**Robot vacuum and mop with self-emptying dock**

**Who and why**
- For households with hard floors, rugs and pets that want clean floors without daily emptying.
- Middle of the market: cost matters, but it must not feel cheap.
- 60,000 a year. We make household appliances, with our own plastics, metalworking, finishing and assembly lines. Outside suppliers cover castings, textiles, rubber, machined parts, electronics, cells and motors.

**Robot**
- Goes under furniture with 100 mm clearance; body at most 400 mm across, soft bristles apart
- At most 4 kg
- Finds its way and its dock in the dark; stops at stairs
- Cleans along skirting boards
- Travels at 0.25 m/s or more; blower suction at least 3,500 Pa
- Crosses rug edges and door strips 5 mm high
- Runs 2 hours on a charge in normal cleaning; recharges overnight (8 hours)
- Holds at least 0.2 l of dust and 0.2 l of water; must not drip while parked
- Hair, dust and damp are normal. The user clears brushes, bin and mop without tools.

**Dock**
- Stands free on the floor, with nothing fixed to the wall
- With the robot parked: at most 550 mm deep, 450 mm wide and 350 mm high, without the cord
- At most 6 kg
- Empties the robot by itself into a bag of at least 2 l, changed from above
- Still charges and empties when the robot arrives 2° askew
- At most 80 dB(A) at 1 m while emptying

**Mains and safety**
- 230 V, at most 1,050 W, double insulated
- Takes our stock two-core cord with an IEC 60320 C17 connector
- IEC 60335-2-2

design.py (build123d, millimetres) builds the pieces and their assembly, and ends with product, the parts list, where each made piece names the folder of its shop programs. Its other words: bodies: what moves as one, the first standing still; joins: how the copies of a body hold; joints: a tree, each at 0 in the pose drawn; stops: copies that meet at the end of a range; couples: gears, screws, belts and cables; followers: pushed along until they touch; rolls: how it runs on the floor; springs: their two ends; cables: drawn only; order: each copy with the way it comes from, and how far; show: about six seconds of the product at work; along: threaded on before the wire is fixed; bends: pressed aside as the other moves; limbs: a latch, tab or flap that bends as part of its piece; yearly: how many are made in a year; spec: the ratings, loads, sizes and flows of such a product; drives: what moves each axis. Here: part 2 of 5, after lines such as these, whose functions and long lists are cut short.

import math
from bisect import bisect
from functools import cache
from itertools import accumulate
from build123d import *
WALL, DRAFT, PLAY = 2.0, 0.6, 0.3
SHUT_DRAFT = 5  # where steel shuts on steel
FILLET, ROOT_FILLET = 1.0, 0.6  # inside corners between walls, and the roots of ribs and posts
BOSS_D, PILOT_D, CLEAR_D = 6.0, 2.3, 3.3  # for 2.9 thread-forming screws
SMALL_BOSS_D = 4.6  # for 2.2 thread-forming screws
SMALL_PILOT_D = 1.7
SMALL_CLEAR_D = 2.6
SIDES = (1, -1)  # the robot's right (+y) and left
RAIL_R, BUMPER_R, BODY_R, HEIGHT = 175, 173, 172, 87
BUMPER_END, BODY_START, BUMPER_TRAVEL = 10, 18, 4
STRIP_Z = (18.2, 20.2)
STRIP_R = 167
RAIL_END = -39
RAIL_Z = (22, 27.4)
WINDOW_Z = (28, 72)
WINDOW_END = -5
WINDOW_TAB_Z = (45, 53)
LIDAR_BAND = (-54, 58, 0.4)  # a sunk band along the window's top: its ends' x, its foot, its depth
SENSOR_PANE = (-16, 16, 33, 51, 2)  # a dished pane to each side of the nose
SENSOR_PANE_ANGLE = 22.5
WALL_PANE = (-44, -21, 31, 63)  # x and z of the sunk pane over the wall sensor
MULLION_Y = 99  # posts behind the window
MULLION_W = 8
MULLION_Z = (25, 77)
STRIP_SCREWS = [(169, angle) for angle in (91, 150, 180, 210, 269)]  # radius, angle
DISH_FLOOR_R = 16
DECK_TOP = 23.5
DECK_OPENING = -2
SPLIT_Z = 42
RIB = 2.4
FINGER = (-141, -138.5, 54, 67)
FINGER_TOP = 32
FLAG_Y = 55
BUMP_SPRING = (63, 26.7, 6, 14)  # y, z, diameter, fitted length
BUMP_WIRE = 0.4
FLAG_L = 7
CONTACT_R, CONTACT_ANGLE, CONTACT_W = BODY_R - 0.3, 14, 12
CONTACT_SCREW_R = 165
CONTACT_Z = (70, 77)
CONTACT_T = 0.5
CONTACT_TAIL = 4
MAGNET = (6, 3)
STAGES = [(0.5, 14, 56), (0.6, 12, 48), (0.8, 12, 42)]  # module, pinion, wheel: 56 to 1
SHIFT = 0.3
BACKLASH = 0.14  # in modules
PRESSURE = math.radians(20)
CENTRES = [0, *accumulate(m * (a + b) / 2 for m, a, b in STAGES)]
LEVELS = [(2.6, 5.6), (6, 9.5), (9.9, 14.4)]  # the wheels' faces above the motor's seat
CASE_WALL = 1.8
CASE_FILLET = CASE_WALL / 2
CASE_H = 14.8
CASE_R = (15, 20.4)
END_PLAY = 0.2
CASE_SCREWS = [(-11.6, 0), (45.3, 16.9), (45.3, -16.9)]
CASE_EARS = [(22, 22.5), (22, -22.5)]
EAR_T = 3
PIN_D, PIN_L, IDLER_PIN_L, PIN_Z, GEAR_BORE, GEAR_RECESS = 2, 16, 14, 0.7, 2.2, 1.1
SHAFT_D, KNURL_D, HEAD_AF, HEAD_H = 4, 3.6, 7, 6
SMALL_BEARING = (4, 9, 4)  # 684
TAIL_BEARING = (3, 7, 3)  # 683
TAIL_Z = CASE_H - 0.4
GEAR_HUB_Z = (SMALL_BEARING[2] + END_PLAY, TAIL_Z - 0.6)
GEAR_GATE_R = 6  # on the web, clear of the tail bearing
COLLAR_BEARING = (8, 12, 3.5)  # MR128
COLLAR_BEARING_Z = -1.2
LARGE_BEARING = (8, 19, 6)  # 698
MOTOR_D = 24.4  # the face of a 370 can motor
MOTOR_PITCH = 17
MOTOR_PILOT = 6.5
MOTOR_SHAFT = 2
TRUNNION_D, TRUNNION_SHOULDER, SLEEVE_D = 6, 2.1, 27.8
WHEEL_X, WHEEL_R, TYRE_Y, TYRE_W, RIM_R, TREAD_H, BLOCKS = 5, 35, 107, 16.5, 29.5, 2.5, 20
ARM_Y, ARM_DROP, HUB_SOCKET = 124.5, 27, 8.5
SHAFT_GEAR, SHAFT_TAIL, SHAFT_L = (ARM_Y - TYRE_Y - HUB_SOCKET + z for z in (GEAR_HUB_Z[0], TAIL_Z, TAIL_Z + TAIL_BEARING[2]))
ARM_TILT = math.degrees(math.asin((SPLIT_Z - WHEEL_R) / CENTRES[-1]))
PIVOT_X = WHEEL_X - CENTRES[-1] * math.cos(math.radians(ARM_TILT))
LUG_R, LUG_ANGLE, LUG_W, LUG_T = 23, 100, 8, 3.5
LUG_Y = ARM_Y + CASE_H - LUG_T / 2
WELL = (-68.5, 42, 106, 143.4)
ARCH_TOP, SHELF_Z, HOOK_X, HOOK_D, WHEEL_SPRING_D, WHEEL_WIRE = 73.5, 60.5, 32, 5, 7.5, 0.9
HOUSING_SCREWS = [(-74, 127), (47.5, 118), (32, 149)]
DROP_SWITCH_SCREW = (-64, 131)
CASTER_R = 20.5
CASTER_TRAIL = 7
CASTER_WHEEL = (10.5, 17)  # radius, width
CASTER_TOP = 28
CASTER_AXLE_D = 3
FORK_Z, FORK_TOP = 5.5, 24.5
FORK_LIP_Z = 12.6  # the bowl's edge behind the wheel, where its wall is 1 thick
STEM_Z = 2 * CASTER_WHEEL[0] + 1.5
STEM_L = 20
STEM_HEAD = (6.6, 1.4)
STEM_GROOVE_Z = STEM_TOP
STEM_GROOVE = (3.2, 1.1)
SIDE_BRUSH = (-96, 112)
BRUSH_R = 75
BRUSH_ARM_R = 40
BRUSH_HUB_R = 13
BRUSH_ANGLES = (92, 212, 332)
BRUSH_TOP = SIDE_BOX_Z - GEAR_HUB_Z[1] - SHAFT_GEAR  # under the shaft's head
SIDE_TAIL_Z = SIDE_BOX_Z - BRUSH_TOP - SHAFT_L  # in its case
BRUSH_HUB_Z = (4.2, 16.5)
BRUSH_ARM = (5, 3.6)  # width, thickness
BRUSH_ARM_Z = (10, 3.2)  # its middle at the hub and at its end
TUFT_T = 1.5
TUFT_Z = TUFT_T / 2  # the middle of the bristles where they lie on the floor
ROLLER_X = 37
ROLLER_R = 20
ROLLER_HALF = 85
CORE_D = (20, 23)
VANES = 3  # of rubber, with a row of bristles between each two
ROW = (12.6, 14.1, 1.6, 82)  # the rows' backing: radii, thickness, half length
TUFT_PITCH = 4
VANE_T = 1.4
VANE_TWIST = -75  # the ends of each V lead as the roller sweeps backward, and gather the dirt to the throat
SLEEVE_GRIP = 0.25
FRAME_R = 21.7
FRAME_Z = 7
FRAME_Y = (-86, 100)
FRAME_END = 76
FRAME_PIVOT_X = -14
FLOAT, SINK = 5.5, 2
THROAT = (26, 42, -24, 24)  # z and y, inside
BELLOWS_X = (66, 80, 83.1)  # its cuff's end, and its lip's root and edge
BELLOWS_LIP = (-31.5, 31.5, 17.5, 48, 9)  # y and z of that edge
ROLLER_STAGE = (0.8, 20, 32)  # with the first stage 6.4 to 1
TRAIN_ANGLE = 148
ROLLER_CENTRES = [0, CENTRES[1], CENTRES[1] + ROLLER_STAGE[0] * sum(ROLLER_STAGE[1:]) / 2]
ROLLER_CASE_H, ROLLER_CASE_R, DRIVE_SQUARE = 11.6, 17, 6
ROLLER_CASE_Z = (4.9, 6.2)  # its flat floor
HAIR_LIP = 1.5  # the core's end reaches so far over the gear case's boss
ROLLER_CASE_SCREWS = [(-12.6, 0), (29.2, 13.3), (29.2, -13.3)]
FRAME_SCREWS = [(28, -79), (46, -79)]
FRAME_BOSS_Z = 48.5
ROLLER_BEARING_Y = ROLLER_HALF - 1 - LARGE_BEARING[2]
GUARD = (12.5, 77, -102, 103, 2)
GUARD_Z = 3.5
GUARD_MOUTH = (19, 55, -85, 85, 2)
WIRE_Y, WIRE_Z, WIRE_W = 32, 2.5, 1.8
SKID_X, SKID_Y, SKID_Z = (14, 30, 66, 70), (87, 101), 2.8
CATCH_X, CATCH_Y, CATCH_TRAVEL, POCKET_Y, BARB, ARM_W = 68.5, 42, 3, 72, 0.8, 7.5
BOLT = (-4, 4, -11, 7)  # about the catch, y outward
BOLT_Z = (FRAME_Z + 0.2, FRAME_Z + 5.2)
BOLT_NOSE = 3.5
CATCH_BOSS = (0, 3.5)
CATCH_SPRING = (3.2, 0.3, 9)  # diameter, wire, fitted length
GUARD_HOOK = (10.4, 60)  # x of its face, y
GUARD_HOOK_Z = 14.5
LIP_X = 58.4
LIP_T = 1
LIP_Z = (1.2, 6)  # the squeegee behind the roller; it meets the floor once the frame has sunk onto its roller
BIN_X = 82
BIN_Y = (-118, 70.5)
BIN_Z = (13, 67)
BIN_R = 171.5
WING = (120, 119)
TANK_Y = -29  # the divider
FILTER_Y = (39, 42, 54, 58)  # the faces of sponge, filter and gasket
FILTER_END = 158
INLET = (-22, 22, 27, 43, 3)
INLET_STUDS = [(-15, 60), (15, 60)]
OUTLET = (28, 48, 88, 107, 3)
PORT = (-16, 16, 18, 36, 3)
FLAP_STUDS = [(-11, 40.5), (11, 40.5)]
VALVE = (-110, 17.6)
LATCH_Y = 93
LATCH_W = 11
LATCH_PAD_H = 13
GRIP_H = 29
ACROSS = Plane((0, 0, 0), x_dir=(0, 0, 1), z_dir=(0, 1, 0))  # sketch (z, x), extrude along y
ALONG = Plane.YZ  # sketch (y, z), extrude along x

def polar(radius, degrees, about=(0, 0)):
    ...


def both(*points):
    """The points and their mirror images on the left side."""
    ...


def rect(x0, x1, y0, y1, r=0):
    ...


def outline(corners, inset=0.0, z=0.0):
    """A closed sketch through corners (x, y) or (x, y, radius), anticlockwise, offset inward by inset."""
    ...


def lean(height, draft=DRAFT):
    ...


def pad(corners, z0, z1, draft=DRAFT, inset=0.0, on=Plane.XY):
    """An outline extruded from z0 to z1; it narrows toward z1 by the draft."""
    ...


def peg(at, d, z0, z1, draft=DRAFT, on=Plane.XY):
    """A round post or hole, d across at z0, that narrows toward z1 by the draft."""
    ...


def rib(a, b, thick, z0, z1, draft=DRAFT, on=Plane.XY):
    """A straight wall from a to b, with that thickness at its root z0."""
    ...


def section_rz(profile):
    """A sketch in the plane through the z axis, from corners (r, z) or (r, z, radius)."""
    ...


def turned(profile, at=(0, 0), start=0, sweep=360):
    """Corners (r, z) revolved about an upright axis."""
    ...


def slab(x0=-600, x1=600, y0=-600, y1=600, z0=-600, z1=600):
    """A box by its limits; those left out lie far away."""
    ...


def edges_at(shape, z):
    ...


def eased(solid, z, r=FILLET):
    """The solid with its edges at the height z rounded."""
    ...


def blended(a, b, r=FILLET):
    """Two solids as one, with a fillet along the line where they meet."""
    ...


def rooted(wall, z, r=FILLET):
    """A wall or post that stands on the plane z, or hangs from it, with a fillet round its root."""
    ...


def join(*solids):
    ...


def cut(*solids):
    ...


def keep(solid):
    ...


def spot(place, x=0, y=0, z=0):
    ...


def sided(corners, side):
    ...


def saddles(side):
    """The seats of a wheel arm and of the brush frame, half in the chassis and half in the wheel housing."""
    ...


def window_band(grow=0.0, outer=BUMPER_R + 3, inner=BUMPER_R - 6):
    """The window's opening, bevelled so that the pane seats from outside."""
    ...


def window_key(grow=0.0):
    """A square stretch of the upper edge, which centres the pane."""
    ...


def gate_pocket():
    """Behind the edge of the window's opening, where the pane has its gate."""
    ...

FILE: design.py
def bumper_inside():
    return [(0, STRIP_Z[1] - 1), (BUMPER_R - 2, STRIP_Z[1] - 1), (BUMPER_R - 2.6, 78.5), (BUMPER_R - 4.6, 83.6), (BUMPER_R - 6.5, 84.4),
            (BUMPER_R - 6.8, HEIGHT + 1), (0, HEIGHT + 1)]


def make_bumper():
    foot, screws, rail_y = STRIP_Z[1], [polar(*at) for at in STRIP_SCREWS], math.sqrt(RAIL_R ** 2 - RAIL_END ** 2) - 0.2
    with BuildPart() as bumper:
        revolve(section_rz([(0, foot), (BUMPER_R + 0.2, foot), (BUMPER_R - 0.4, 79), (BUMPER_R - 3.2, HEIGHT - 1.2), (BUMPER_R - 5.6, HEIGHT - 0.05),
                            (BUMPER_R - 6.7, HEIGHT), (0, HEIGHT)]), Axis.Z)
        join(turned([(BUMPER_R - 1, RAIL_Z[0] - 0.3), (RAIL_R, RAIL_Z[0]), (RAIL_R - 0.1, RAIL_Z[1] - 0.5), (BUMPER_R - 1, RAIL_Z[1])])
             & pad(rect(-rail_y - 0.5, rail_y + 0.5, 0, HEIGHT), -15, -200, 1, on=ALONG))  # its ends run out into the wall
        cut(turned(bumper_inside()),
            Solid.make_loft([Wire.make_polygon([Vector(x, side * (r + lean(x, 2)), z) for side in SIDES for r, z in bumper_inside()[1:-1][::side]])
                             for x in (0, BUMPER_END + 1)], ruled=True))
        keep(pad(rect(-200, BUMPER_END, -200, 200), foot, HEIGHT + 1))
        join(*[peg(at, SMALL_BOSS_D + 0.4, foot, WINDOW_Z[0] - 0.5, -1) for at in screws])
        cut(window_band(), window_key(0.1), gate_pocket(), *[peg(at, SMALL_PILOT_D, foot, WINDOW_Z[0] - 1.5) for at in screws],
            *[pad(rect(*WINDOW_TAB_Z, WINDOW_END - 1, WINDOW_END + 1.5), side * 165, side * 180, 0, on=ACROSS) for side in SIDES])
        lining = (turned(bumper_inside()) & slab(z0=MULLION_Z[0], z1=MULLION_Z[1])).cut(peg((0, 0), 2 * (BUMPER_R - 2 - WALL), foot, HEIGHT))
        join(*[lining & pad(rect(y - MULLION_W / 2, y + MULLION_W / 2, foot, HEIGHT), -150, -120, 2, on=ALONG) for y in (MULLION_Y, -MULLION_Y)])
    return bumper.part


def window_face(z):
    """The radius of the pane's outer face, which leans with the bumper."""
    return BUMPER_R + 0.2 - 0.6 * (z - 20) / 59


def behind_window(depth):
    return turned([(0, 20), (window_face(20) - depth, 20), (window_face(79) - depth, 79), (0, 79)])


def window_recesses():
    """The lidar's band, the two dished panes and the wall sensor's pane, which runs out forward so that it leaves the mould."""
    (band_x, band_z, band_depth), (x0, x1, z0, z1), shift = LIDAR_BAND, WALL_PANE, 2.5
    panes = [Rot(0, 0, 180 + side * SENSOR_PANE_ANGLE) * pad(rect(*SENSOR_PANE), BUMPER_R + 0.5, BUMPER_R - 2, 50, on=ALONG) for side in SIDES]
    return [slab(x1=band_x, z0=band_z, z1=78).cut(behind_window(band_depth)), *[pane.cut(behind_window(0.8)) for pane in panes],
            slab(x1=x1, y0=math.sqrt(window_face(z0) ** 2 - (x0 - shift) ** 2), z0=z0, z1=z1).cut(Pos(shift, 0) * behind_window(0))]


def make_window():
    with BuildPart() as window:
        join(turned([(window_face(20) - 2.15, 20), (window_face(20), 20), (window_face(79), 79), (window_face(79) - 2.15, 79)], start=80, sweep=200))
        keep(window_band(-0.05).fuse(window_key(),
                                     *[pad(rect(WINDOW_TAB_Z[0] + 0.2, WINDOW_TAB_Z[1] - 0.2, WINDOW_END - 1, WINDOW_END + 1.4), side * 165,
                                           side * 180, 0, on=ACROSS) for side in SIDES]))
        cut(*window_recesses())
    return window.part


def make_bumper_strip():
    """Closes the bumper from below. Its two fingers rise through the deck, where they take the springs and shade the bump sensors."""
    z0, z1 = STRIP_Z
    screws, disc = [polar(*at) for at in STRIP_SCREWS], peg((0, 0), 2 * BUMPER_R - 2, z0, z1, 0)
    with BuildPart() as strip:
        revolve(section_rz([(STRIP_R, z0), (BUMPER_R - 1, z0), (BUMPER_R + 0.2, z1 - 0.8), (BUMPER_R + 0.2, z1), (STRIP_R, z1)]), Axis.Z)
        cut(slab(x0=BUMPER_END))
        join(*[peg(at, 6.6, z0, z1, 0) for at in screws])
        for side in SIDES:
            join(pad(sided([(-175, 44), (FINGER[1], FINGER[2]), (FINGER[1], FINGER[3] - 1), (-143, 72), (-144, 85), (-175, 90)], side), z0, z1, 0)
                 & disc, pad(sided(rect(-36, -20, 153, 175, 2), side), z0, z1, 0) & disc,
                 pad(sided(rect(*FINGER), side), z1, FINGER_TOP),
                 pad(sided(rect(FINGER[1] - 1, FINGER[1] + FLAG_L, FLAG_Y - 0.8, FLAG_Y + 0.8), side), z0, FINGER_TOP - 1))
        cut(peg((SIDE_BRUSH[0] - BUMPER_TRAVEL, SIDE_BRUSH[1]), 2 * (DISH_FLOOR_R + 4.6), z0, z1, 0),
            *[peg(at, SMALL_CLEAR_D, z0, z1, 0) for at in screws], *[peg(at, 4.6, z0, z0 + 1, 0) for at in screws])
    return strip.part


def make_charging_contact():
    w, (z0, z1), t = CONTACT_W, CONTACT_Z, CONTACT_T
    reach = CONTACT_R - CONTACT_SCREW_R + CONTACT_TAIL
    with BuildPart() as contact:
        join(pad([(z1 - t, -reach), (z1, -reach), (z1, 0, 2 * t), (z0, 0), (z0, -t), (z1 - t, -t, t)], -w / 2, w / 2, 0, on=ACROSS))
        cut(peg((CONTACT_SCREW_R - CONTACT_R, 0), SMALL_CLEAR_D, z0, HEIGHT, 0))
    return contact.part


# ================================================================ robot: gearboxes and wheels
def teeth(module, count, shift, z0, z1, gap_first=False):
    """Involute spur teeth; a tooth, or a gap, is centred on +x."""
    pitch = module * count / 2
    base, tip, root = pitch * math.cos(PRESSURE), pitch + module * (1 + shift), pitch - module * (1.25 - shift)
    involute = lambda a: math.tan(a) - a
    half = lambda r: math.degrees((math.pi / 2 + 2 * shift * math.tan(PRESSURE) - BACKLASH / 2) / count + involute(PRESSURE) - involute(math.acos(min(base / r, 1))))
    low = max(base, root)
    flank, edges = (low, (low + tip) / 2 - 0.1 * module, tip), []
    for k in range(count):
        at = lambda r, way, step=0: Vector(*polar(r, 360 / count * (k + step + gap_first / 2) + way * half(r)), z0)
        edges += [Edge.make_three_point_arc(*[at(r, way) for r in flank]) for way in (-1, 1)] + [Edge.make_line(at(tip, -1), at(tip, 1)),
            Edge.make_line(at(root, 1), at(root, -1, 1))]
        edges += [Edge.make_line(at(root, way), at(low, way)) for way in (-1, 1) if low > root]
    return Solid.extrude(Face(Wire(edges)), (0, 0, z1 - z0))


def hexagon(across_flats):
    return [polar(across_flats / math.sqrt(3), 60 * k) for k in range(6)]


def make_motor_pinion():
    with BuildPart() as pinion:
        join(teeth(*STAGES[0][:2], SHIFT, LEVELS[0][0] - 0.4, LEVELS[0][1] + 1))
        Hole(MOTOR_SHAFT / 2 - 0.04)
    return pinion.part


def cluster_gear(wheel, level, stage, top):
    """A wheel with the next stage's pinion on top."""
    with BuildPart() as gear:
        join(teeth(wheel[0], wheel[2], -SHIFT, *level, True), teeth(*stage[:2], SHIFT, level[1], top))
        cut(peg((0, 0), wheel[0] * wheel[2] - 6, level[0], level[0] + GEAR_RECESS, 10))
        Hole(GEAR_BORE / 2)
    return gear.part


def make_first_gear():
    return cluster_gear(STAGES[0], LEVELS[0], STAGES[1], LEVELS[1][1] + END_PLAY)


def make_second_gear():
    return cluster_gear(STAGES[1], LEVELS[1], STAGES[2], CASE_H - END_PLAY)


def make_output_gear():
    (z0, z1), (nose, top) = LEVELS[2], GEAR_HUB_Z
    with BuildPart() as gear:
        join(teeth(STAGES[2][0], STAGES[2][2], -SHIFT, z0, z1, True), turned([(0, nose), (2.75, nose), (4, nose + 1), (4.1, z0), (0, z0)]))
        cut(turned([(4.4, z0), (13.4, z0), (13.2, z0 + 2.2), (4.6, z0 + 2.2)]), peg((0, 0), TAIL_BEARING[1] + 2, z1, top, 10))
        Hole(KNURL_D / 2 - 0.04)
    return gear.part


def shank(stock=0.0):
    """The output shaft's steps from its tip to its head, with stock on the two journals."""
    r, knurl, tail = SHAFT_D / 2 + stock, KNURL_D / 2, TAIL_BEARING[0] / 2 + stock
    return [(0, SHAFT_L), (tail - 0.3, SHAFT_L), (tail, SHAFT_L - 0.3), (tail, SHAFT_TAIL), (knurl - 0.1, SHAFT_TAIL), (knurl, SHAFT_TAIL - 0.4),
            (knurl, SHAFT_GEAR), (r, SHAFT_GEAR), (r, 0)]


def make_output_shaft():
    """Its hexagon head keys a wheel or the side brush. Only the step under the gear is knurled, and it passes freely through the first bearing."""
    with BuildPart() as shaft:
        with BuildSketch():
            RegularPolygon(HEAD_AF / 2, 6, major_radius=False)
        extrude(amount=-HEAD_H)
        revolve(section_rz([*shank(), (0, 0)]), Axis.Z)
    return shaft.part


def egg(length, r0, r1, z0, z1, inset=0.0, draft=DRAFT):
    """Two circles on the x axis and their tangents, extruded from z0 to z1 with draft."""
    slope, wires = math.degrees(math.asin((r1 - r0) / length)), []
    for z, less in ((z0, inset), (z1, inset + lean(z1 - z0, draft))):
        tail = [Vector(*polar(r0 - less, a), z) for a in (90 + slope, 180, 270 - slope)]
        nose = [Vector(*polar(r1 - less, a, (length, 0)), z) for a in (270 - slope, 0, 90 + slope)]
        wires.append(Wire([Edge.make_three_point_arc(*tail), Edge.make_line(tail[2], nose[0]), Edge.make_three_point_arc(*nose),
                           Edge.make_line(nose[2], tail[0])]))
    return Solid.make_loft(wires, ruled=True)


def case_room():
    return eased(egg(CENTRES[-1], *CASE_R, CASE_H, CASE_WALL, CASE_WALL), CASE_WALL, CASE_FILLET)


def motor_holes():
    return [peg((0, 0), MOTOR_PILOT + 0.1, -1, 3, 0), *[peg(at, CLEAR_D, -1, 3, 0) for at in both((0, MOTOR_PITCH / 2))]]


def gear_case(lug_side=0):
    """Three spur stages in line. As a wheel arm it has a sleeve to swing on and a lug for the spring; for the side brush, two ears."""
    output, sleeve_l = (CENTRES[3], 0), ARM_Y - WELL[2] - PLAY - 0.2
    (_, seat_d, width), seat_z = (SMALL_BEARING, 0) if lug_side else (TAIL_BEARING, SIDE_TAIL_Z)
    seat_h, bore, root = seat_z + width, MOTOR_D / 2 + 0.2, CASE_R[0] - 0.2
    with BuildPart() as case:
        join(egg(CENTRES[-1], *CASE_R, CASE_H, 0))
        if lug_side:
            eye = polar(LUG_R, lug_side * LUG_ANGLE)
            join(rib((0, 0), eye, LUG_W, CASE_H, CASE_H - LUG_T), peg(eye, LUG_W, CASE_H, CASE_H - LUG_T),
                 turned([(bore, 0, CASE_FILLET), (bore - 2, 0), (bore - 2, 1), (root, 1), (root, 0), (root - 0.2, -sleeve_l), (SLEEVE_D / 2, -sleeve_l),
                         (SLEEVE_D / 2 - 0.05, -sleeve_l - 4), (bore + 0.25, -sleeve_l - 4)]))
            join(turned([(root, 0, CASE_FILLET), (root - 0.2, -sleeve_l), (root - 1, 1), (root + 1.2, 1), (root + 1.2, 0)], start=-65, sweep=130))
            cut(peg(eye, 2.5, 0, CASE_H, 0))
        else:
            join(*[tool for at in CASE_EARS for tool in (rib((at[0], 0), at, 7, CASE_H, CASE_H - EAR_T, 0), peg(at, 7, CASE_H, CASE_H - EAR_T, 0))])
            cut(*[peg(at, CLEAR_D, 0, CASE_H, 0) for at in CASE_EARS])
        cut(case_room())
        join(*[peg(at, SMALL_BOSS_D + 0.2, 1, CASE_H) for at in CASE_SCREWS], peg(output, seat_d + 3.4, 1, seat_h),
             peg(output, seat_d + 3.4, 0.5, -1),
             *[peg((x, 0), 5, 1, level[0] + GEAR_RECESS - END_PLAY) for x, level in zip(CENTRES[1:3], LEVELS)])
        cut(*motor_holes(), *[peg((x, 0), PIN_D - 0.02, PIN_Z, CASE_H, 0) for x in CENTRES[1:3]], peg(output, seat_d - 0.06, seat_z, seat_h, 0),
            peg(output, 0.75 * seat_d, -2, 1, 0),
            *[peg(at, SMALL_PILOT_D, CASE_H, 2) for at in CASE_SCREWS])
    return case.part


def make_left_wheel_arm():
    return gear_case(1)


def make_right_wheel_arm():
    return gear_case(-1)


def make_side_brush_case():
    return gear_case()


def gate_relief(x, r0, r1, z):
    """A groove in a cover, which clears the gate's scar on a gear."""
    return turned([(r0, z - 0.5), (r1, z - 0.5), (r1, z), (r1 - 0.1, z + 0.5), (r0 + 0.1, z + 0.5), (r0, z)], (x, 0))


def make_gear_cover():
    top, thrust, output, (_, seat_d, seat_h) = CASE_H + CASE_WALL, LEVELS[1][1] + 2 * END_PLAY, (CENTRES[3], 0), TAIL_BEARING
    with BuildPart() as cover:
        join(egg(CENTRES[-1], *CASE_R, CASE_H, top),
             turned([(0, thrust), (1.35, thrust), (2.45, thrust + 0.8), (2.5, CASE_H), (0, CASE_H)], (CENTRES[1], 0)),
             peg((0, 0), TRUNNION_D + 3, top, top + TRUNNION_SHOULDER, 0),
             peg((0, 0), TRUNNION_D, top, top + TRUNNION_SHOULDER + 3, 0), peg(output, seat_d + 3.4, top, TAIL_Z + seat_h + 0.9),
             *[peg((x, 0), 5, top, PIN_Z + PIN_L + 1.1) for x in CENTRES[1:3]])
        cut(peg((0, 0), 3.4, CASE_H, top + TRUNNION_SHOULDER + 1.6),
            *[peg((x, 0), PIN_D + 0.05, 0, PIN_Z + PIN_L + END_PLAY, 0) for x in CENTRES[1:3]],
            peg(output, seat_d - 0.06, CASE_H, TAIL_Z + seat_h, 0), peg(output, 0.75 * seat_d, 0, top + 3, 0),
            *[peg(at, SMALL_CLEAR_D, 0, top, 0) for at in CASE_SCREWS], gate_relief(CENTRES[2], 0.5, 3.5, CASE_H),
            gate_relief(CENTRES[3], GEAR_GATE_R - 1, GEAR_GATE_R + 1, CASE_H))
    return cover.part


def rim_line():
    return [(RIM_R - 0.2, 0), (RIM_R, TYRE_W / 2), (RIM_R - 0.2, TYRE_W)]


def make_wheel_hub():
    mid, socket = TYRE_W / 2, HUB_SOCKET
    with BuildPart() as hub:
        revolve(section_rz([(0, 0), (5.9, 0), (6, mid - 1, FILLET), (RIM_R - 2.1, mid - 1, FILLET), (RIM_R - 1.9, 0), *rim_line(),
                            (RIM_R - 1.9, TYRE_W), (RIM_R - 2.1, mid + 1, FILLET), (6, mid + 1, FILLET), (5.9, socket + WALL),
                            (4.3, socket + WALL, FILLET), (4.2, TYRE_W - PLAY), (0, TYRE_W - PLAY)]), Axis.Z)
        join(*[rib(polar(5.5, a), polar(RIM_R - 1, a), 1.3, mid - 0.5, 1.5) for a in range(0, 360, 60)])
        cut(pad(hexagon(HEAD_AF + 0.2), 0, socket))
        Hole(SHAFT_D / 2 - 0.03)
    return hub.part


def make_tyre():
    """Two staggered rows of tread blocks."""
    root, pitch = WHEEL_R - TREAD_H, 360 / BLOCKS
    with BuildPart() as tyre:
        revolve(section_rz([*rim_line(), (root, TYRE_W), (root, 0)]), Axis.Z)
        for row in (0, 1):
            with BuildSketch(Plane.XY.offset(row * TYRE_W / 2)):
                with PolarLocations(root + 1, BLOCKS, start_angle=row * pitch / 2):
                    Trapezoid(6.2, 4, 80, rotation=-90)
                Circle(WHEEL_R, mode=Mode.INTERSECT)
            extrude(amount=TYRE_W / 2)
    return tyre.part


def lug_at(drop=0):
    """The spring lug's eye: x, z."""
    return polar(LUG_R, LUG_ANGLE - ARM_TILT - drop, (PIVOT_X, SPLIT_Z))


def saddle_cores(side):
    """What the core fills of the saddles; their ends lean, since the cavity shuts on them."""
    return [seat & pad(sided(rect(*WELL), side), SPLIT_Z, SHELF_Z, SHUT_DRAFT, -RIB - 0.95) for seat in saddles(side)]


def housing_rooms(side):
    arch = (WHEEL_X - WHEEL_R - 3, WELL[1], WELL[2], ARM_Y + 0.5)
    return [eased(pad(sided(rect(*plan, 2), side), SPLIT_Z, roof, inset=-0.2), roof)
            for plan, roof in ((WELL, SHELF_Z - WALL), (arch, ARCH_TOP - WALL))], arch


def wheel_housing(side):
    """Closes the saddles. The arm stops under a pad of its roof, and its lug stops at the end of the slot."""
    rooms, arch = housing_rooms(side)
    lean_down = math.radians(90 - LUG_ANGLE + ARM_TILT + ARM_DROP)
    slot_end = PIVOT_X + (SHELF_Z - SPLIT_Z) * math.tan(lean_down) + LUG_W / 2 / math.cos(lean_down)
    ears, switch = [(x, side * y) for x, y in HOUSING_SCREWS], (DROP_SWITCH_SCREW[0], side * DROP_SWITCH_SCREW[1])
    shelf, hood = (eased(pad(sided(rect(*plan, 2), side), SPLIT_Z, top, inset=-0.2 - WALL), top, FILLET + WALL)
                   for plan, top in ((WELL, SHELF_Z), (arch, ARCH_TOP)))
    with BuildPart() as housing:
        join(shelf, hood, rooted(hood & slab(z0=SHELF_Z - 1), SHELF_Z) & pad(sided(rect(*WELL, 2), side), SHELF_Z, ARCH_TOP, 0, FILLET + 0.2),
             *[peg(at, 9, SPLIT_Z, SPLIT_Z + 2.5, 0) for at in ears],
             rooted(peg((HOOK_X, side * LUG_Y), HOOK_D, SHELF_Z - 1, SHELF_Z + 10), SHELF_Z),
             rib((HOOK_X, side * LUG_Y), (HOOK_X + 8, side * LUG_Y), WALL, SHELF_Z - 1, lug_at()[1] - WHEEL_WIRE),
             peg(switch, SMALL_BOSS_D, SHELF_Z - 1, SHELF_Z + 4))
        cut(*rooms)
        join(rib((WHEEL_X, side * (ARM_Y + 3)), (WHEEL_X, side * (WELL[3] + 1)), WALL, SHELF_Z - 1, WHEEL_R + CASE_R[1] + 0.05))
        cut(*saddles(side), *[peg(at, CLEAR_D, SPLIT_Z, SPLIT_Z + 3, 0) for at in ears], peg(switch, SMALL_PILOT_D, SHELF_Z + 4, SHELF_Z - 3),
            peg((HOOK_X, side * LUG_Y), 2, SHELF_Z - WALL, SHELF_Z + 8),
            pad(sided(rect(lug_at()[0] - LUG_W / 2 - 1, slot_end, LUG_Y - 2.6, LUG_Y + 2.6), side), SHELF_Z - 3, SHELF_Z, 0))
    return housing.part


def make_left_wheel_housing():
    return wheel_housing(-1)


def make_right_wheel_housing():
    return wheel_housing(1)


def coil(d, wire, length):
    with BuildPart() as spring:
        with BuildSketch():
            Circle(d / 2)
            Circle(d / 2 - wire, mode=Mode.SUBTRACT)
        extrude(amount=length)
    return spring.part


WHEEL_SPRING_L = round(HOOK_X - HOOK_D / 2 - lug_at()[0] - LUG_W / 2, 1)


def make_wheel_spring():
    return coil(WHEEL_SPRING_D, WHEEL_WIRE, WHEEL_SPRING_L)


def make_bumper_spring():
    return coil(BUMP_SPRING[2], BUMP_WIRE, BUMP_SPRING[3])


# ================================================================ robot: caster and side brush
def caster_pocket(wall=0.0):
    """The wheel's room, run out through the bowl behind it."""
    r, w = CASTER_WHEEL
    return pad(rect(CASTER_TRAIL - r - 1, 2 * CASTER_R, -w / 2 - 0.5, w / 2 + 0.5, 3), 3, 2 * r + 1.5 + wall, inset=-wall)


def make_caster_fork():
    bowl = lambda less: turned([(0, FORK_Z + less), (13 - less / 2, FORK_Z + less), (17.5 - less * 0.8, 8.5 + less * 0.6), (CASTER_R - 0.3 - less, 14),
                                (CASTER_R - less, FORK_TOP + less), (0, FORK_TOP + less)])
    roof, (r, w) = 2 * CASTER_WHEEL[0] + 1.5, CASTER_WHEEL
    room = caster_pocket() & peg((0, 0), 2 * (CASTER_R - WALL) + 0.2, 3, FORK_TOP)
    with BuildPart() as fork:
        join(bowl(0))
        cut(bowl(WALL).cut(rooted(caster_pocket(WALL), FORK_Z + WALL)))
        join(rooted(peg((0, 0), 2 * SHAFT_D, roof + 1, CASTER_TOP), roof + WALL))
        # Above its lip the bowl keeps an even wall behind the wheel
        cut(eased(room, roof), caster_pocket() & slab(z1=FORK_LIP_Z))
        cut(peg((0, 0), SHAFT_D - 0.08, roof - 1, CASTER_TOP, 0),
            peg((r, CASTER_TRAIL), CASTER_AXLE_D - 0.08, -CASTER_R, CASTER_R, 0, ACROSS),
            slab(CASTER_TRAIL - 1.7, CASTER_TRAIL + 1.7, -w / 2 - 1.5, w / 2 + 1.5, z1=r - 2.7))
    return fork.part


def make_caster_wheel():
    r, w = CASTER_WHEEL
    with BuildPart() as wheel:
        with BuildSketch(Plane.XZ):
            with BuildLine():
                ThreePointArc((r - 1.8, -w / 2), (r, 0), (r - 1.8, w / 2))
                half = [(r - 1.8, w / 2), (r - 3, w / 2), (r - 3.2, 1), (3.4, 1), (3.2, w / 2), (1.68, w / 2)]
                Polyline(*half, (1.58, 0), *[(x, -y) for x, y in reversed(half)])
            make_face()
        revolve(axis=Axis.Z)
    return wheel.part


def make_caster_stem():
    r, groove, top, (head_d, head_h) = SHAFT_D / 2, STEM_GROOVE_Z - STEM_Z, STEM_L, STEM_HEAD
    with BuildPart() as stem:
        revolve(section_rz([(0, -head_h), (head_d / 2, -head_h), (head_d / 2, 0), (r, 0), (r, groove), (STEM_GROOVE[0] / 2, groove),
                            (STEM_GROOVE[0] / 2, groove + STEM_GROOVE[1]), (r, groove + STEM_GROOVE[1]),
                            (r, top - 0.4), (r - 0.4, top), (0, top)]), Axis.Z)
    return stem.part


def arm_z(r):
    """The middle of a side brush arm, which leaves the hub level and curves down."""
    (high, low), start = BRUSH_ARM_Z, BRUSH_HUB_R - 3
    return high - (high - low) * ((r - start) / (BRUSH_ARM_R - start)) ** 2


def arm_sweep(below, above):
    """What the arms sweep, so far below and above their middle."""
    radii = (BRUSH_HUB_R - 3, (BRUSH_HUB_R - 3 + BRUSH_ARM_R) / 2, BRUSH_ARM_R)
    with BuildSketch(Plane.XZ) as sketch:
        with BuildLine():
            under, over = (ThreePointArc(*[(r, arm_z(r) + lift) for r in radii]) for lift in (-below, above))
            Line(under @ 0, over @ 0)
            Line(under @ 1, over @ 1)
        make_face()
    return Solid.revolve(sketch.sketch.face(), 360, Axis.Z)

def tuft_line():
    """Radius, height and half width along a tuft."""
    return [(BRUSH_ARM_R - 8, arm_z(BRUSH_ARM_R - 8), 1.2), (BRUSH_ARM_R, BRUSH_ARM_Z[1], 1.2), (BRUSH_ARM_R + 7, TUFT_Z, 1.6),
            (BRUSH_R, TUFT_Z, 3.8)]


def make_bristle_tuft():
    """It follows its arm down to the floor, which bends it flat over its last 28; free, its tip would hang 10 below the floor."""
    with BuildPart() as tuft:
        for reach, z, wide in tuft_line():
            with BuildSketch(Plane.YZ.offset(reach)), Locations((0, z)):
                RectangleRounded(2 * wide, TUFT_T, 0.6)
        loft(ruled=True)
    return tuft.part


def brush_hub_line():
    """The hard hub's outside, from its foot to its rim."""
    (z0, z1), r = BRUSH_HUB_Z, BRUSH_HUB_R - 1.8
    return [(4.6, z0), (4.7, z0 + WALL), (8.5, z0 + 2.8), (r, BRUSH_ARM_Z[0]), (r - 0.1, z1)]


def make_side_brush_hub():
    """Its hexagon takes the shaft's head, and the magnet under it holds the brush on"""
    (z0, z1), seat, r = BRUSH_HUB_Z, BRUSH_TOP - HEAD_H, BRUSH_HUB_R - 3.5
    with BuildPart() as hub:
        revolve(section_rz([(0, z0), *brush_hub_line(), (r, z1), (r - 0.2, seat + 1.2), (7.6, seat - 0.3), (6.1, seat - 0.3), (6, BRUSH_TOP),
                            (0, BRUSH_TOP)]), Axis.Z)
        cut(pad(hexagon(HEAD_AF + 0.05), seat, BRUSH_TOP, -DRAFT), peg((0, 0), MAGNET[0] - 0.06, seat, seat - MAGNET[1], 0))
    return hub.part


def make_side_brush():
    """A soft dome with three arms that fold away from what they strike, moulded over the hub and the tufts."""
    (z0, z1), (wide, thick) = BRUSH_HUB_Z, BRUSH_ARM
    with BuildPart() as brush:
        with BuildSketch(Plane.XZ):
            with BuildLine():
                dome = ThreePointArc((4.6, z0), (10, z0 + 1.8), (BRUSH_HUB_R, BRUSH_ARM_Z[0]))
                Polyline(dome @ 1, (BRUSH_HUB_R - 0.1, z1), (0, z1), (0, z0), dome @ 0)
            make_face()
        revolve(axis=Axis.Z)
        join(*[arm_sweep(thick / 2, thick / 2) & rib((0, 0), polar(BRUSH_R, a), wide, 0, z1, 0) for a in BRUSH_ANGLES])
        cut(turned([(0, z0), *brush_hub_line(), (0, z1)]), *[Rot(0, 0, a) * make_bristle_tuft() for a in BRUSH_ANGLES])
    return brush.part


# ================================================================ robot: roller, frame and guard
def roller_box():
    """The roller's gear case: x runs from the motor to the roller, z outward."""
    x, z = polar(ROLLER_CENTRES[-1], TRAIN_ANGLE, (ROLLER_X, ROLLER_R))
    way = polar(-1, TRAIN_ANGLE)
    return Plane((x, FRAME_Y[0], z), x_dir=(way[0], 0, way[1]), z_dir=(0, -1, 0)).location


def tunnel(r, y0, y1, foot=FRAME_Z):
    """An arch over the roller, open toward the floor."""
    left, right = polar(r, 177, (ROLLER_X, ROLLER_R)), polar(r, 3, (ROLLER_X, ROLLER_R))
    flare = (left[1] - foot) * math.tan(math.radians(3))
    points = [Vector(x, y0, z) for x, z in (left, (ROLLER_X, ROLLER_R + r), right, (right[0] + flare, foot), (left[0] - flare, foot))]
    return Solid.extrude(Face(Wire([Edge.make_three_point_arc(*points[:3]), *[Edge.make_line(points[k], points[(k + 1) % 5]) for k in (2, 3, 4)]])),
                         (0, y1 - y0, 0))


def throat(wall=0.0):
    return pad(rect(THROAT[2], THROAT[3], THROAT[0], THROAT[1], 3), *((ROLLER_X, FRAME_END - 2) if wall else (FRAME_END, ROLLER_X)), inset=-wall,
               on=ALONG)


def frame_cheek():
    """The idle end: a plate that reaches forward to the pivot, and meets the deck when the frame has sunk. Corners (z, x)."""
    foot = lambda x: polar(math.hypot(x - FRAME_PIVOT_X, SPLIT_Z - DECK_TOP), SINK - math.degrees(math.atan2(SPLIT_Z - DECK_TOP, x - FRAME_PIVOT_X)),
                           (FRAME_PIVOT_X, SPLIT_Z))[::-1]
    return [(FRAME_Z, 12.6), foot(10.5), foot(DECK_OPENING - 6), (SPLIT_Z - 4.5, FRAME_PIVOT_X - 4.5), (SPLIT_Z + 4.5, FRAME_PIVOT_X - 4.3),
            (SPLIT_Z + 3, ROLLER_X + 14), (ROLLER_R + 8, 61.6), (FRAME_Z, 62.4)]


def cap_notch(play=0.0):
    """It flares toward the floor, which leads the end cap's neck in."""
    foot, top, half = FRAME_Z - 1, ROLLER_R + 6.1, 5.7
    mouth = half + lean(top - foot, SHUT_DRAFT)
    return pad([(foot, ROLLER_X - mouth), (top, ROLLER_X - half, 6), (top, ROLLER_X + half, 6), (foot, ROLLER_X + mouth)],
               FRAME_Y[1] - 1, FRAME_Y[1] + 6, 0, play, ACROSS)


def catch_places():
    return [Pos(CATCH_X, side * CATCH_Y) * Rot(0, 0, 90 - 90 * side) for side in SIDES]


def make_brush_frame():
    (y0, y1), window = FRAME_Y, rect(BOLT[0] - 0.4, BOLT[1] + 0.4, BOLT[2] - CATCH_TRAVEL - 0.5, BOLT[3] + 1.3, 0.5)
    arch, end_wall = tunnel(FRAME_R + WALL, y0, y1 + 1), pad(rect(-30, 70, y1, y1 + 3.2), 0, SHELF_Z, inset=-lean(FRAME_Z))
    room = tunnel(FRAME_R, y0 - 1, y1 + 1, FRAME_Z - 1) & pad(rect(0, FRAME_END, y0 - 5, y1 + 0.5), FRAME_Z - 1, SHELF_Z)
    with BuildPart() as frame:
        join(arch)
        join(throat(WALL))
        fillet(frame.edges(Select.NEW).filter_by_position(Axis.X, ROLLER_X + 1, FRAME_END), FILLET)
        join(pad(rect(ROLLER_X, FRAME_END, y0, y1 + 3), FRAME_Z, FRAME_Z + WALL, 0),
             rooted(arch, FRAME_Z + WALL) & slab(x0=ROLLER_X, y0=y0, y1=y1 + 1),
             blended(tunnel(FRAME_R + WALL, y1 - 3, y1 + 1, 3), end_wall) & pad(frame_cheek(), y1 - 2, y1 + 4, 0, on=ACROSS),
             peg((SPLIT_Z, FRAME_PIVOT_X), TRUNNION_D, y1 + 2, WELL[2] + 0.3, 0, ACROSS),
             *[peg(at, BOSS_D + 0.3, ROLLER_R + 15, FRAME_BOSS_Z) for at in FRAME_SCREWS],
             *[pad(rect(x + 0.05, x + 3.6, y - 5, y + 5), FRAME_Z, GUARD_HOOK_Z - 0.15) for x, y in both(GUARD_HOOK)])
        cut(room.fillet(FILLET, room.faces().sort_by(Axis.Y)[-1].edges() - edges_at(room, FRAME_Z - 1)), throat(),
            *[peg(at, PILOT_D, FRAME_BOSS_Z, ROLLER_R + 20.8) for at in FRAME_SCREWS],
            cap_notch(), *[place * pad(window, FRAME_Z + WALL, FRAME_Z, 0) for place in catch_places()])
    return frame.part


def roller_case_room():
    room = egg(ROLLER_CENTRES[-1], ROLLER_CASE_R - 1, ROLLER_CASE_R + 0.6, ROLLER_CASE_H, CASE_WALL, CASE_WALL - 0.2)
    room = room.cut(in_roller_box(pad(rect(-20, ROLLER_CASE_Z[1], 0, 80), FRAME_Y[0], FRAME_Y[0] - 20, on=ACROSS)))
    return eased(room, CASE_WALL, CASE_FILLET)


def in_roller_box(solid):
    return roller_box().inverse() * solid


def make_roller_gear_case():
    """Closes the frame's driven end and carries the motor; a lug with two open slots takes the frame's screws. A sealed bearing shuts it toward the roller."""
    y, output, (_, seat_d, width), seat_z = FRAME_Y[0], (ROLLER_CENTRES[2], 0), COLLAR_BEARING, COLLAR_BEARING_Z
    body = egg(ROLLER_CENTRES[-1], ROLLER_CASE_R - 1, ROLLER_CASE_R + 0.6, 0, ROLLER_CASE_H)
    flange = lambda y0, y1: in_roller_box(tunnel(FRAME_R + WALL, y0, y1).fuse(pad(rect(ROLLER_R + 15, FRAME_BOSS_Z + 2.4, 22, 52), y0, y1, 0, on=ACROSS)))
    lug = in_roller_box(pad(rect(FRAME_BOSS_Z, FRAME_BOSS_Z + 2.4, 22, 52), y, y + 11, 0.5, on=ACROSS))
    with BuildPart() as case:
        join(body, flange(y - CASE_WALL, y), lug)
        join(rooted(body, CASE_WALL, CASE_FILLET) & flange(y - CASE_WALL - 1, y),
             rooted(lug, 0, CASE_FILLET) & in_roller_box(slab(22.1, 51.9, z1=FRAME_BOSS_Z + 1)))
        cut(roller_case_room(), in_roller_box(pad(rect(-20, ROLLER_CASE_Z[0], 0, 80), y, y - 20, -DRAFT, on=ACROSS)))
        join(*[peg(at, SMALL_BOSS_D + 0.2, 1, ROLLER_CASE_H) for at in ROLLER_CASE_SCREWS],
             peg((ROLLER_CENTRES[1], 0), 5, 1, LEVELS[0][0] + GEAR_RECESS - END_PLAY), peg(output, seat_d + 3, 1, seat_z + width, 0),
             peg(output, seat_d + 3, 1, seat_z - 0.9))
        cut(*motor_holes(), peg((ROLLER_CENTRES[1], 0), PIN_D - 0.02, PIN_Z, 4, 0), peg(output, seat_d - 0.08, seat_z, 4, 0),
            peg(output, seat_d - 1.4, -4, 4, 0),
            *[peg(at, SMALL_PILOT_D, ROLLER_CASE_H, 2) for at in ROLLER_CASE_SCREWS],
            *[in_roller_box(pad(rect(x - CLEAR_D / 2, x + CLEAR_D / 2, at_y - CLEAR_D / 2, at_y + 10, 1.6), FRAME_BOSS_Z - 1, FRAME_BOSS_Z + 4, 0))
              for x, at_y in FRAME_SCREWS])
    return case.part


def make_roller_gear_cover():
    top, (_, seat_d, seat_h), output = ROLLER_CASE_H + CASE_WALL, SMALL_BEARING, (ROLLER_CENTRES[2], 0)
    pivot, wall = spot(roller_box().inverse(), FRAME_PIVOT_X, FRAME_Y[0], SPLIT_Z)[:2], WELL[2] - RIB + FRAME_Y[0] - PLAY
    with BuildPart() as cover:
        join(egg(ROLLER_CENTRES[-1], ROLLER_CASE_R - 0.9, ROLLER_CASE_R + 0.7, ROLLER_CASE_H, top), rib((0, 0), pivot, 12, ROLLER_CASE_H, top, 0),
             peg(pivot, 12, ROLLER_CASE_H, top, 0),
             peg(pivot, TRUNNION_D + 3, top, wall), peg(pivot, TRUNNION_D, wall, wall + 3, 0),
             peg(output, seat_d + 3.4, top, ROLLER_CASE_H + seat_h + 1.2),
             peg((ROLLER_CENTRES[1], 0), 5, top, PIN_Z + IDLER_PIN_L + 1.1))
        cut(peg(output, seat_d - 0.08, ROLLER_CASE_H, ROLLER_CASE_H + seat_h, 0), peg(output, seat_d - 2.4, 0, wall, 0),
            peg((ROLLER_CENTRES[1], 0), PIN_D + 0.05, 0, PIN_Z + IDLER_PIN_L + END_PLAY, 0), peg(pivot, 3.4, ROLLER_CASE_H, wall + 1.5),
            *[peg(at, SMALL_CLEAR_D, 0, top, 0) for at in ROLLER_CASE_SCREWS], in_roller_box(slab(z1=ROLLER_CASE_Z[0])),
            gate_relief(ROLLER_CENTRES[1], 5.2, 7.2, ROLLER_CASE_H))
    return cover.part


def make_roller_idler():
    with BuildPart() as gear:
        join(teeth(STAGES[0][0], STAGES[0][2], -SHIFT, *LEVELS[0], True), teeth(*ROLLER_STAGE[:2], SHIFT, LEVELS[0][1], ROLLER_CASE_H - END_PLAY))
        cut(turned([(2.8, ROLLER_CASE_H), (5.2, ROLLER_CASE_H), (5, LEVELS[0][1]), (3, LEVELS[0][1])]),
            peg((0, 0), 22, LEVELS[0][0], LEVELS[0][0] + GEAR_RECESS, 10))
        Hole(GEAR_BORE / 2)
    return gear.part


def square(side):
    return rect(-side / 2, side / 2, -side / 2, side / 2, 0.8)


def make_roller_gear():
    """Its square peg drives the roller, and tapers so that the roller can be tilted out. It runs in a bearing on each side of its teeth."""
    z0, z1, shoulder, root = LEVELS[1][0], ROLLER_CASE_H - 0.8, COLLAR_BEARING_Z + COLLAR_BEARING[2], -0.7 - HAIR_LIP
    with BuildPart() as gear:
        join(teeth(ROLLER_STAGE[0], ROLLER_STAGE[2], -SHIFT, z0, z1, True), peg((0, 0), COLLAR_BEARING[0] + 1.2, z0, shoulder),
             peg((0, 0), COLLAR_BEARING[0] + 0.06, shoulder, root, 0), pad(square(DRIVE_SQUARE), root, root - 2.7, 0),
             pad(square(DRIVE_SQUARE), root - 2.7, root - 6.8, 8), peg((0, 0), 5.4, z1, ROLLER_CASE_H, 0),
             peg((0, 0), SMALL_BEARING[0] + 0.06, z1, ROLLER_CASE_H + SMALL_BEARING[2], 0))
        cut(peg((0, 0), 2.9, root - 6.8, z1 - 3), turned([(4, z1), (9.8, z1), (9.6, z1 - 2.4), (4.2, z1 - 2.4)]))
    return gear.part


def core_skin(grow=0.0):
    return [(CORE_D[0] / 2 + grow, -ROLLER_HALF), (CORE_D[1] / 2 + grow, ROLLER_HALF)]


def make_roller_core():
    """A bead at the mouth keeps the bearing in its seat; a lip at the driven end keeps hair off the gear case's bearing."""
    seat, (r0, r1), lip, end = LARGE_BEARING[1] / 2, (d / 2 for d in CORE_D), COLLAR_BEARING[1] / 2 + 2.2, HAIR_LIP - ROLLER_HALF
    with BuildPart() as core:
        revolve(section_rz([(0, end), (lip - 0.2, end), (lip, -ROLLER_HALF), *core_skin(), (seat + 0.15, ROLLER_HALF),
                            (seat - 0.2, ROLLER_HALF - 0.7),
                            (seat + 0.01, ROLLER_HALF - 1), (seat - 0.048, ROLLER_BEARING_Y), (r1 - 2.7, ROLLER_BEARING_Y),
                            (r0 - 2.6, end + WALL), (5.4, end + WALL), (5.3, end + 8), (0, end + 8)]), Axis.Z)
        cut(pad(square(DRIVE_SQUARE + 0.4), end, end + 8))
    return core.part


def chevron(r0, r1, thick, angle, half=ROLLER_HALF - 1):
    """The two halves of a strip that runs helically to the roller's middle from both ends."""
    section = Rot(0, 0, angle) * Face(outline(rect(r0, r1, -thick / 2, thick / 2)))
    strip = Solid.extrude_linear_with_rotation(section, (0, 0, 0), (0, 0, half), VANE_TWIST * half / (ROLLER_HALF - 1))
    return [strip, strip.mirror(Plane.XY)]


def row_angles():
    return [360 * (k + 0.5) / VANES for k in range(VANES)]


def make_roller_sleeve():
    """Three blades, notched where the guard's wires cross, and between them three ribs whose grooves grip the bristle rows."""
    root, (r0, r1, thick, half) = CORE_D[0] / 2 + 0.5, ROW
    with BuildPart() as sleeve:
        revolve(section_rz([(0, -ROLLER_HALF), *core_skin(1.4), (0, ROLLER_HALF)]), Axis.Z)
        join(*[strip for k in range(VANES) for strip in chevron(root, ROLLER_R, VANE_T, 360 * k / VANES)],
             *[strip for angle in row_angles() for strip in chevron(root, r1 - 0.2, thick + 2.4, angle)])
        cut(turned([(0, -ROLLER_HALF), *core_skin(-SLEEVE_GRIP), (0, ROLLER_HALF)]),
            *[turned(rect_rz(r1 + 0.1, ROLLER_R + 1, y - WIRE_W, y + WIRE_W)) for y in (WIRE_Y, -WIRE_Y)],
            *[strip for angle in row_angles() for strip in chevron(r0, r1 + 1, thick - 0.2, angle, half - 0.1)])
    return sleeve.part


def make_bristle_row():
    """Tufts on a backing strip, which takes the twist of its groove. There are none under the guard's wires."""
    r0, r1, thick, half = ROW
    places = [Pos(0, 0, side * z) * Rot(0, 0, VANE_TWIST * z / (ROLLER_HALF - 1)) for z in range(TUFT_PITCH // 2, half, TUFT_PITCH)
              if abs(z - WIRE_Y) >= TUFT_PITCH for side in SIDES]
    with BuildPart() as row:
        join(*chevron(r0, r1, thick, 0, half), *[place * peg((0, 0), thick - 0.4, r1 - 0.5, ROLLER_R, -7, ALONG) for place in places])
    return row.part


def rect_rz(r0, r1, z0, z1):
    return [(r0, z0), (r1, z0), (r1, z1), (r0, z1)]


def make_roller_end_cap():
    """Its stub carries the roller's bearing; its neck lies in the frame's notch, with the end play that the roller needs to be tilted out."""
    r, tip, start, flange, end = LARGE_BEARING[0] / 2 + 0.04, ROLLER_BEARING_Y, ROLLER_HALF + 0.5, FRAME_Y[1] - 0.6, FRAME_Y[1] + 3.1
    with BuildPart() as cap:
        revolve(section_rz([(0, tip), (r - 0.3, tip), (r, tip + 0.3), (r, tip + LARGE_BEARING[2]), (5.2, tip + LARGE_BEARING[2]), (5.2, start),
                            (12.4, start), (12.2, flange), (10.6, flange), (10.4, start + WALL), (6.2, start + WALL),
                            (5.9, end), (4.2, end), (4, start + WALL), (2.2, start + WALL), (2.1, tip + 1.6), (0, tip + 1.6)]), Axis.Z)
        join(*[rib((side * 3.6, 3.6), (side * 5.6, 5.6), 1.4, start + 1, end) for side in SIDES])  # two feet key it against the guard
    return cap.part


def prism(section, y0, y1):
    """Corners (z, x) extruded along y."""
    return Solid.extrude(ACROSS * Face(Wire.make_polygon([Vector(*p, y0) for p in section])), (0, y1 - y0, 0))


def arm_taper(x, catch_z):
    """A spring arm's flanks: it widens toward its root."""
    return pad(rect(x - 9, x + 9, -ARM_W / 2, ARM_W / 2), catch_z + 3, catch_z - 25, -SHUT_DRAFT, lean(3, SHUT_DRAFT))


def barbed_arm(x, z0, catch_z, thick):
    """An upright spring arm, with its face at x and a barb toward +x that catches above catch_z."""
    root = x - lean(catch_z - z0)
    section = [(z0, root), (catch_z, x), (catch_z, x + BARB), (catch_z + 0.5, x + BARB), (catch_z + 2.6, x - 0.3), (catch_z + 2.6, x - thick + 0.1),
               (z0, root - thick)]
    return prism(section, -ARM_W, ARM_W) & arm_taper(x, catch_z)


def barb_window(x, catch_z, floor, reach):
    """The opening under a barb, through which the mould's steel rises; it leans where it stands free, above the floor."""
    front = x + reach + lean(catch_z - floor, SHUT_DRAFT)
    section = [(0, x - lean(catch_z)), (catch_z, x), (catch_z, x + reach), (floor, front), (0, front + lean(floor))]
    return prism(section, -ARM_W, ARM_W) & arm_taper(x, catch_z)


def guard_windows():
    return [Pos(0, y) * barb_window(x, GUARD_HOOK_Z, FRAME_Z, BARB + 0.1) for x, y in both(GUARD_HOOK)]


def make_brush_guard():
    """Two hooks hang it on the frame's front edge, lugs beside them and behind the frame keep the hooks home, and two sprung bolts hold its back."""
    plate, (x0, x1, y0, y1, _), post = FRAME_Z - WALL, GUARD_MOUTH, -CATCH_SPRING[2]
    slot = rect(-2.5, 2.5, CATCH_BOSS[1] - SMALL_BOSS_D / 2 - CATCH_TRAVEL, CATCH_BOSS[1] + SMALL_BOSS_D / 2, 1)
    skid = [(plate, SKID_X[0]), (plate, SKID_X[3]), (SKID_Z, SKID_X[2], 4), (SKID_Z, SKID_X[1], 60)]
    pocket = [(z, ROLLER_X + side * x) for side in SIDES for z, x in ((FRAME_Z, 13.2), (ROLLER_CASE_Z[0] - PLAY, 9.8))[::side]]  # for the gear case
    pocket_y = ROLLER_CASE_H + CASE_WALL + 0.4 - FRAME_Y[0]
    with BuildPart() as guard:
        join(*[pad(skid, side * SKID_Y[0], side * SKID_Y[1], 0, on=ACROSS) for side in SIDES], pad(rect(*GUARD), FRAME_Z, plate, 0),
             pad(rect(x0 - 3, x1 + 7, y0 - 4, y1 + 4, 4), plate, GUARD_Z, 30),
             pad(rect(GUARD[1] - 2.4, GUARD[1], GUARD[2] + 3, GUARD[3] - 3), plate, GUARD_Z, 8),
             pad(rect(GUARD[0], GUARD[1], FRAME_Y[1] + 0.6, GUARD[3]), FRAME_Z, ROLLER_R - 6) & cap_notch(0.2))
        for x, y in both(GUARD_HOOK):
            join(pad(rect(x - 1.6, GUARD[0] + 2, y - 6.7, y + 6.7), FRAME_Z, plate, 0), Pos(0, y) * barbed_arm(x, FRAME_Z, GUARD_HOOK_Z, 1.2),
                 *[pad(rect(x - 1.6, x + 1.8, y + side * 5.1, y + side * 6.7), FRAME_Z, FRAME_Z + WALL, 5) for side in SIDES],
                 pad(rect(FRAME_END + 0.1, FRAME_END + 1.9, y - 5, y + 5), plate, FRAME_Z, 0),
                 pad(rect(FRAME_END + 0.1, FRAME_END + 1.9, y - 5, y + 5), FRAME_Z, FRAME_Z + WALL, 5))
        cut(*guard_windows(), pad(rect(*GUARD_MOUTH), GUARD_Z, FRAME_Z, -25),
            prism(pocket, -pocket_y, y0), prism(pocket, SKID_Y[0] + WALL, SKID_Y[1] - WALL),
            slab(LIP_X, LIP_X + LIP_T + 0.05, y0 - 0.2, y1 + 0.2, 0, LIP_Z[1]))
        wire = [(plate + 0.2, x0 - 2), (plate + 0.2, x1 + 2), (GUARD_Z + 0.4, x1 + 2), (2 * WIRE_Z - GUARD_Z - 0.4, ROLLER_X, 130),
                (GUARD_Z + 0.4, x0 - 2)]
        join(*[pad(wire, y - WIRE_W / 2, y + WIRE_W / 2, 0, on=ACROSS) for y in (WIRE_Y, -WIRE_Y)])
        for place in catch_places():
            cut(place * pad(rect(-5.2, 5.2, -12.4, 12.4, 1), plate, plate + 0.8, 0), place * pad(slot, plate, FRAME_Z, 0),
                place * pad(rect(-3.5, 3.5, POCKET_Y - CATCH_Y - 6, POCKET_Y - CATCH_Y + 6, 2), plate, plate + 0.8, 0))
            join(place * pad(rect(-1.5, 1.5, post - 3, post), FRAME_Z, FRAME_Z + 3, 0))
    return guard.part


def make_guard_lip():
    with BuildPart() as lip:
        with BuildSketch():
            Rectangle(LIP_Z[1] - LIP_Z[0], GUARD_MOUTH[3] - GUARD_MOUTH[2])
        extrude(amount=LIP_T)
    return lip.part


def make_guard_catch():
    """A thumb slide; its boss rises through the guard's slot and takes the bolt."""
    seat, top = FRAME_Z - WALL + 0.7, BOLT_Z[1] - 1.6
    with BuildPart() as catch:
        join(pad(rect(-5, 5, CATCH_TRAVEL - 12, 12, 1), seat, seat - 1.5, 0), pad(rect(-2.6, 2.6, -3, -0.5), seat - 1.5, seat - 3, 15),
             peg(CATCH_BOSS, SMALL_BOSS_D, seat, top))
        cut(peg(CATCH_BOSS, SMALL_PILOT_D, top, seat - 0.7))
    return catch.part


def bolt_channel():
    return pad(rect(-1.85, 1.85, BOLT[2] - 2, 0), BOLT_Z[0], BOLT_Z[1] - 1.4)


def make_catch_bolt():
    """Its nose reaches 2.2 over the frame's flange, and is ramped so that the guard clicks shut. The spring lies in its channel."""
    (z0, z1), end, ledge = BOLT_Z, BOLT[3], FRAME_Z + WALL + 0.2
    with BuildPart() as bolt:
        join(pad(rect(*BOLT), ledge, z0, 0), pad(rect(*BOLT), ledge, z1, 0),
             pad([(end - 1, ledge), (end + BOLT_NOSE, ledge), (end + BOLT_NOSE, ledge + 0.5), (end + 0.8, z1), (end - 1, z1)], -3, 3, 0, on=ALONG))
        cut(bolt_channel(), peg(CATCH_BOSS, SMALL_BOSS_D + 0.1, z0, z1 - 1.6), peg(CATCH_BOSS, SMALL_CLEAR_D, z0, z1, 0))
    return bolt.part


def make_catch_spring():
    return coil(*CATCH_SPRING)


def make_inlet_bellows():
    """Its cuff grips the frame's spout up to a shoulder. Its thin lip is drawn into the bin, which bends it back; it slides there lightly,
    and stays round the inlet wherever the frame floats"""
    (start, root, edge), spout, land = BELLOWS_X, FRAME_END - 2, 0.5
    section, lip = rect(THROAT[2], THROAT[3], THROAT[0], THROAT[1], 3), rect(*BELLOWS_LIP)
    cuff = -WALL + lean(spout - ROLLER_X)
    collar = cuff - 1.2
    flare = lambda inset, back: ALONG * Solid.make_loft([outline(section, collar + inset, root - back), outline(lip, inset, edge - back)], ruled=True)
    with BuildPart() as bellows:
        join(pad(section, start, root - land, 0, collar, ALONG), flare(0, land), pad(lip, edge - land, edge, 0, on=ALONG))
        cut(pad(section, start, spout, 0, cuff + 0.6, ALONG), pad(section, spout, root, 0, on=ALONG), flare(0.3, 0))
    return bellows.part


# ================================================================ robot: bin, air ducts and mop
def bin_plan():
    """Its leading corner is round, so that it rides up onto the outlet's gasket."""
    return [(BIN_X, BIN_Y[0]), (200, BIN_Y[0]), (200, WING[1]), (WING[0], WING[1]), (WING[0], BIN_Y[1], FILLET), (BIN_X, BIN_Y[1], 2.6)]


def bin_shape(corners, wall=0.0):
    return pad(corners, BIN_Z[1], BIN_Z[0] + wall, inset=wall) & peg((0, 0), 2 * (BIN_R - wall), BIN_Z[1], BIN_Z[0] + wall)


def bin_ribs():
    """The filter's guides, the sponge's stop, and the stop of the latch's pad."""
    guides, stop_y, floor = (FILTER_Y[0] - 1.3, FILTER_Y[3] + 1.3), LATCH_Y + LATCH_W / 2 - 1.5, BIN_Z[0] + 1
    return [*[rib((a, y), (b, y), 2.2, floor, BIN_Z[1]) for y in guides for a, b in ((BIN_X, BIN_X + 7), (FILTER_END - 5, BIN_R))],
            rib((FILTER_END + 1.2, guides[0] - 0.5), (FILTER_END + 1.2, FILTER_Y[1] - 0.4), 2.2, floor, BIN_Z[1]),
            rib((WING[0], stop_y), (math.sqrt((BIN_R - WALL) ** 2 - stop_y ** 2) - 3.4, stop_y), 2, floor, BIN_Z[1] - LATCH_PAD_H + 3)]


def bin_rooms():
    """The water tank, the dust chamber with its filter, and the wing that holds the latch, with all inside corners rounded."""
    rooms = [bin_shape(rect(BIN_X, 200, BIN_Y[0], TANK_Y + 1), WALL), bin_shape(rect(BIN_X, 200, TANK_Y - 1, BIN_Y[1]), WALL),
             bin_shape(rect(WING[0], 200, BIN_Y[1] - WALL, 200), WALL)]
    rooms = [room.cut(*bin_ribs()) for room in rooms]
    return [room.fillet(r, [edge for edge in room.edges() - edges_at(room, BIN_Z[1]) if edge.length > 1.5 and not edge.is_interior])
            for room, r in zip(rooms, (FILLET, FILLET, ROOT_FILLET))]


def bin_ports():
    """Openings in the front wall, in the back wall and in the right wall."""
    return ([pad(rect(*INLET), BIN_X - 5, BIN_X + 5, on=ALONG), peg(VALVE, 5, BIN_X - 5, BIN_X + 5, 0, ALONG),
             *[peg(at, 3, BIN_X - 5, BIN_X + 5, 0, ALONG) for at in INLET_STUDS]],
            [pad(rect(*PORT), BIN_R + 5, BIN_R - 8, on=ALONG), *[peg(at, 3, BIN_R + 5, BIN_R - 8, 0, ALONG) for at in FLAP_STUDS]],
            [pad(rect(*OUTLET), BIN_Y[1] + 5, BIN_Y[1] - 5, on=ACROSS)])


def latch_notch():
    """The latch's pad fills its top; below that a finger hooks in to pull the bin out."""
    return pad(rect(134, 160, LATCH_Y - LATCH_W / 2 - 3, LATCH_Y + LATCH_W / 2 + 3), BIN_Z[1], BIN_Z[1] - GRIP_H, 3)


def magnet_post(at, floor):
    """A hollow post with a seat for a magnet in its top"""
    (x, y, top), (d, h) = at, MAGNET
    return peg((x, y), d + 3, floor - 1, top).cut(peg((x, y), d + 0.1, top, top - h, 0), peg((x, y), d - 1.4, top, floor))
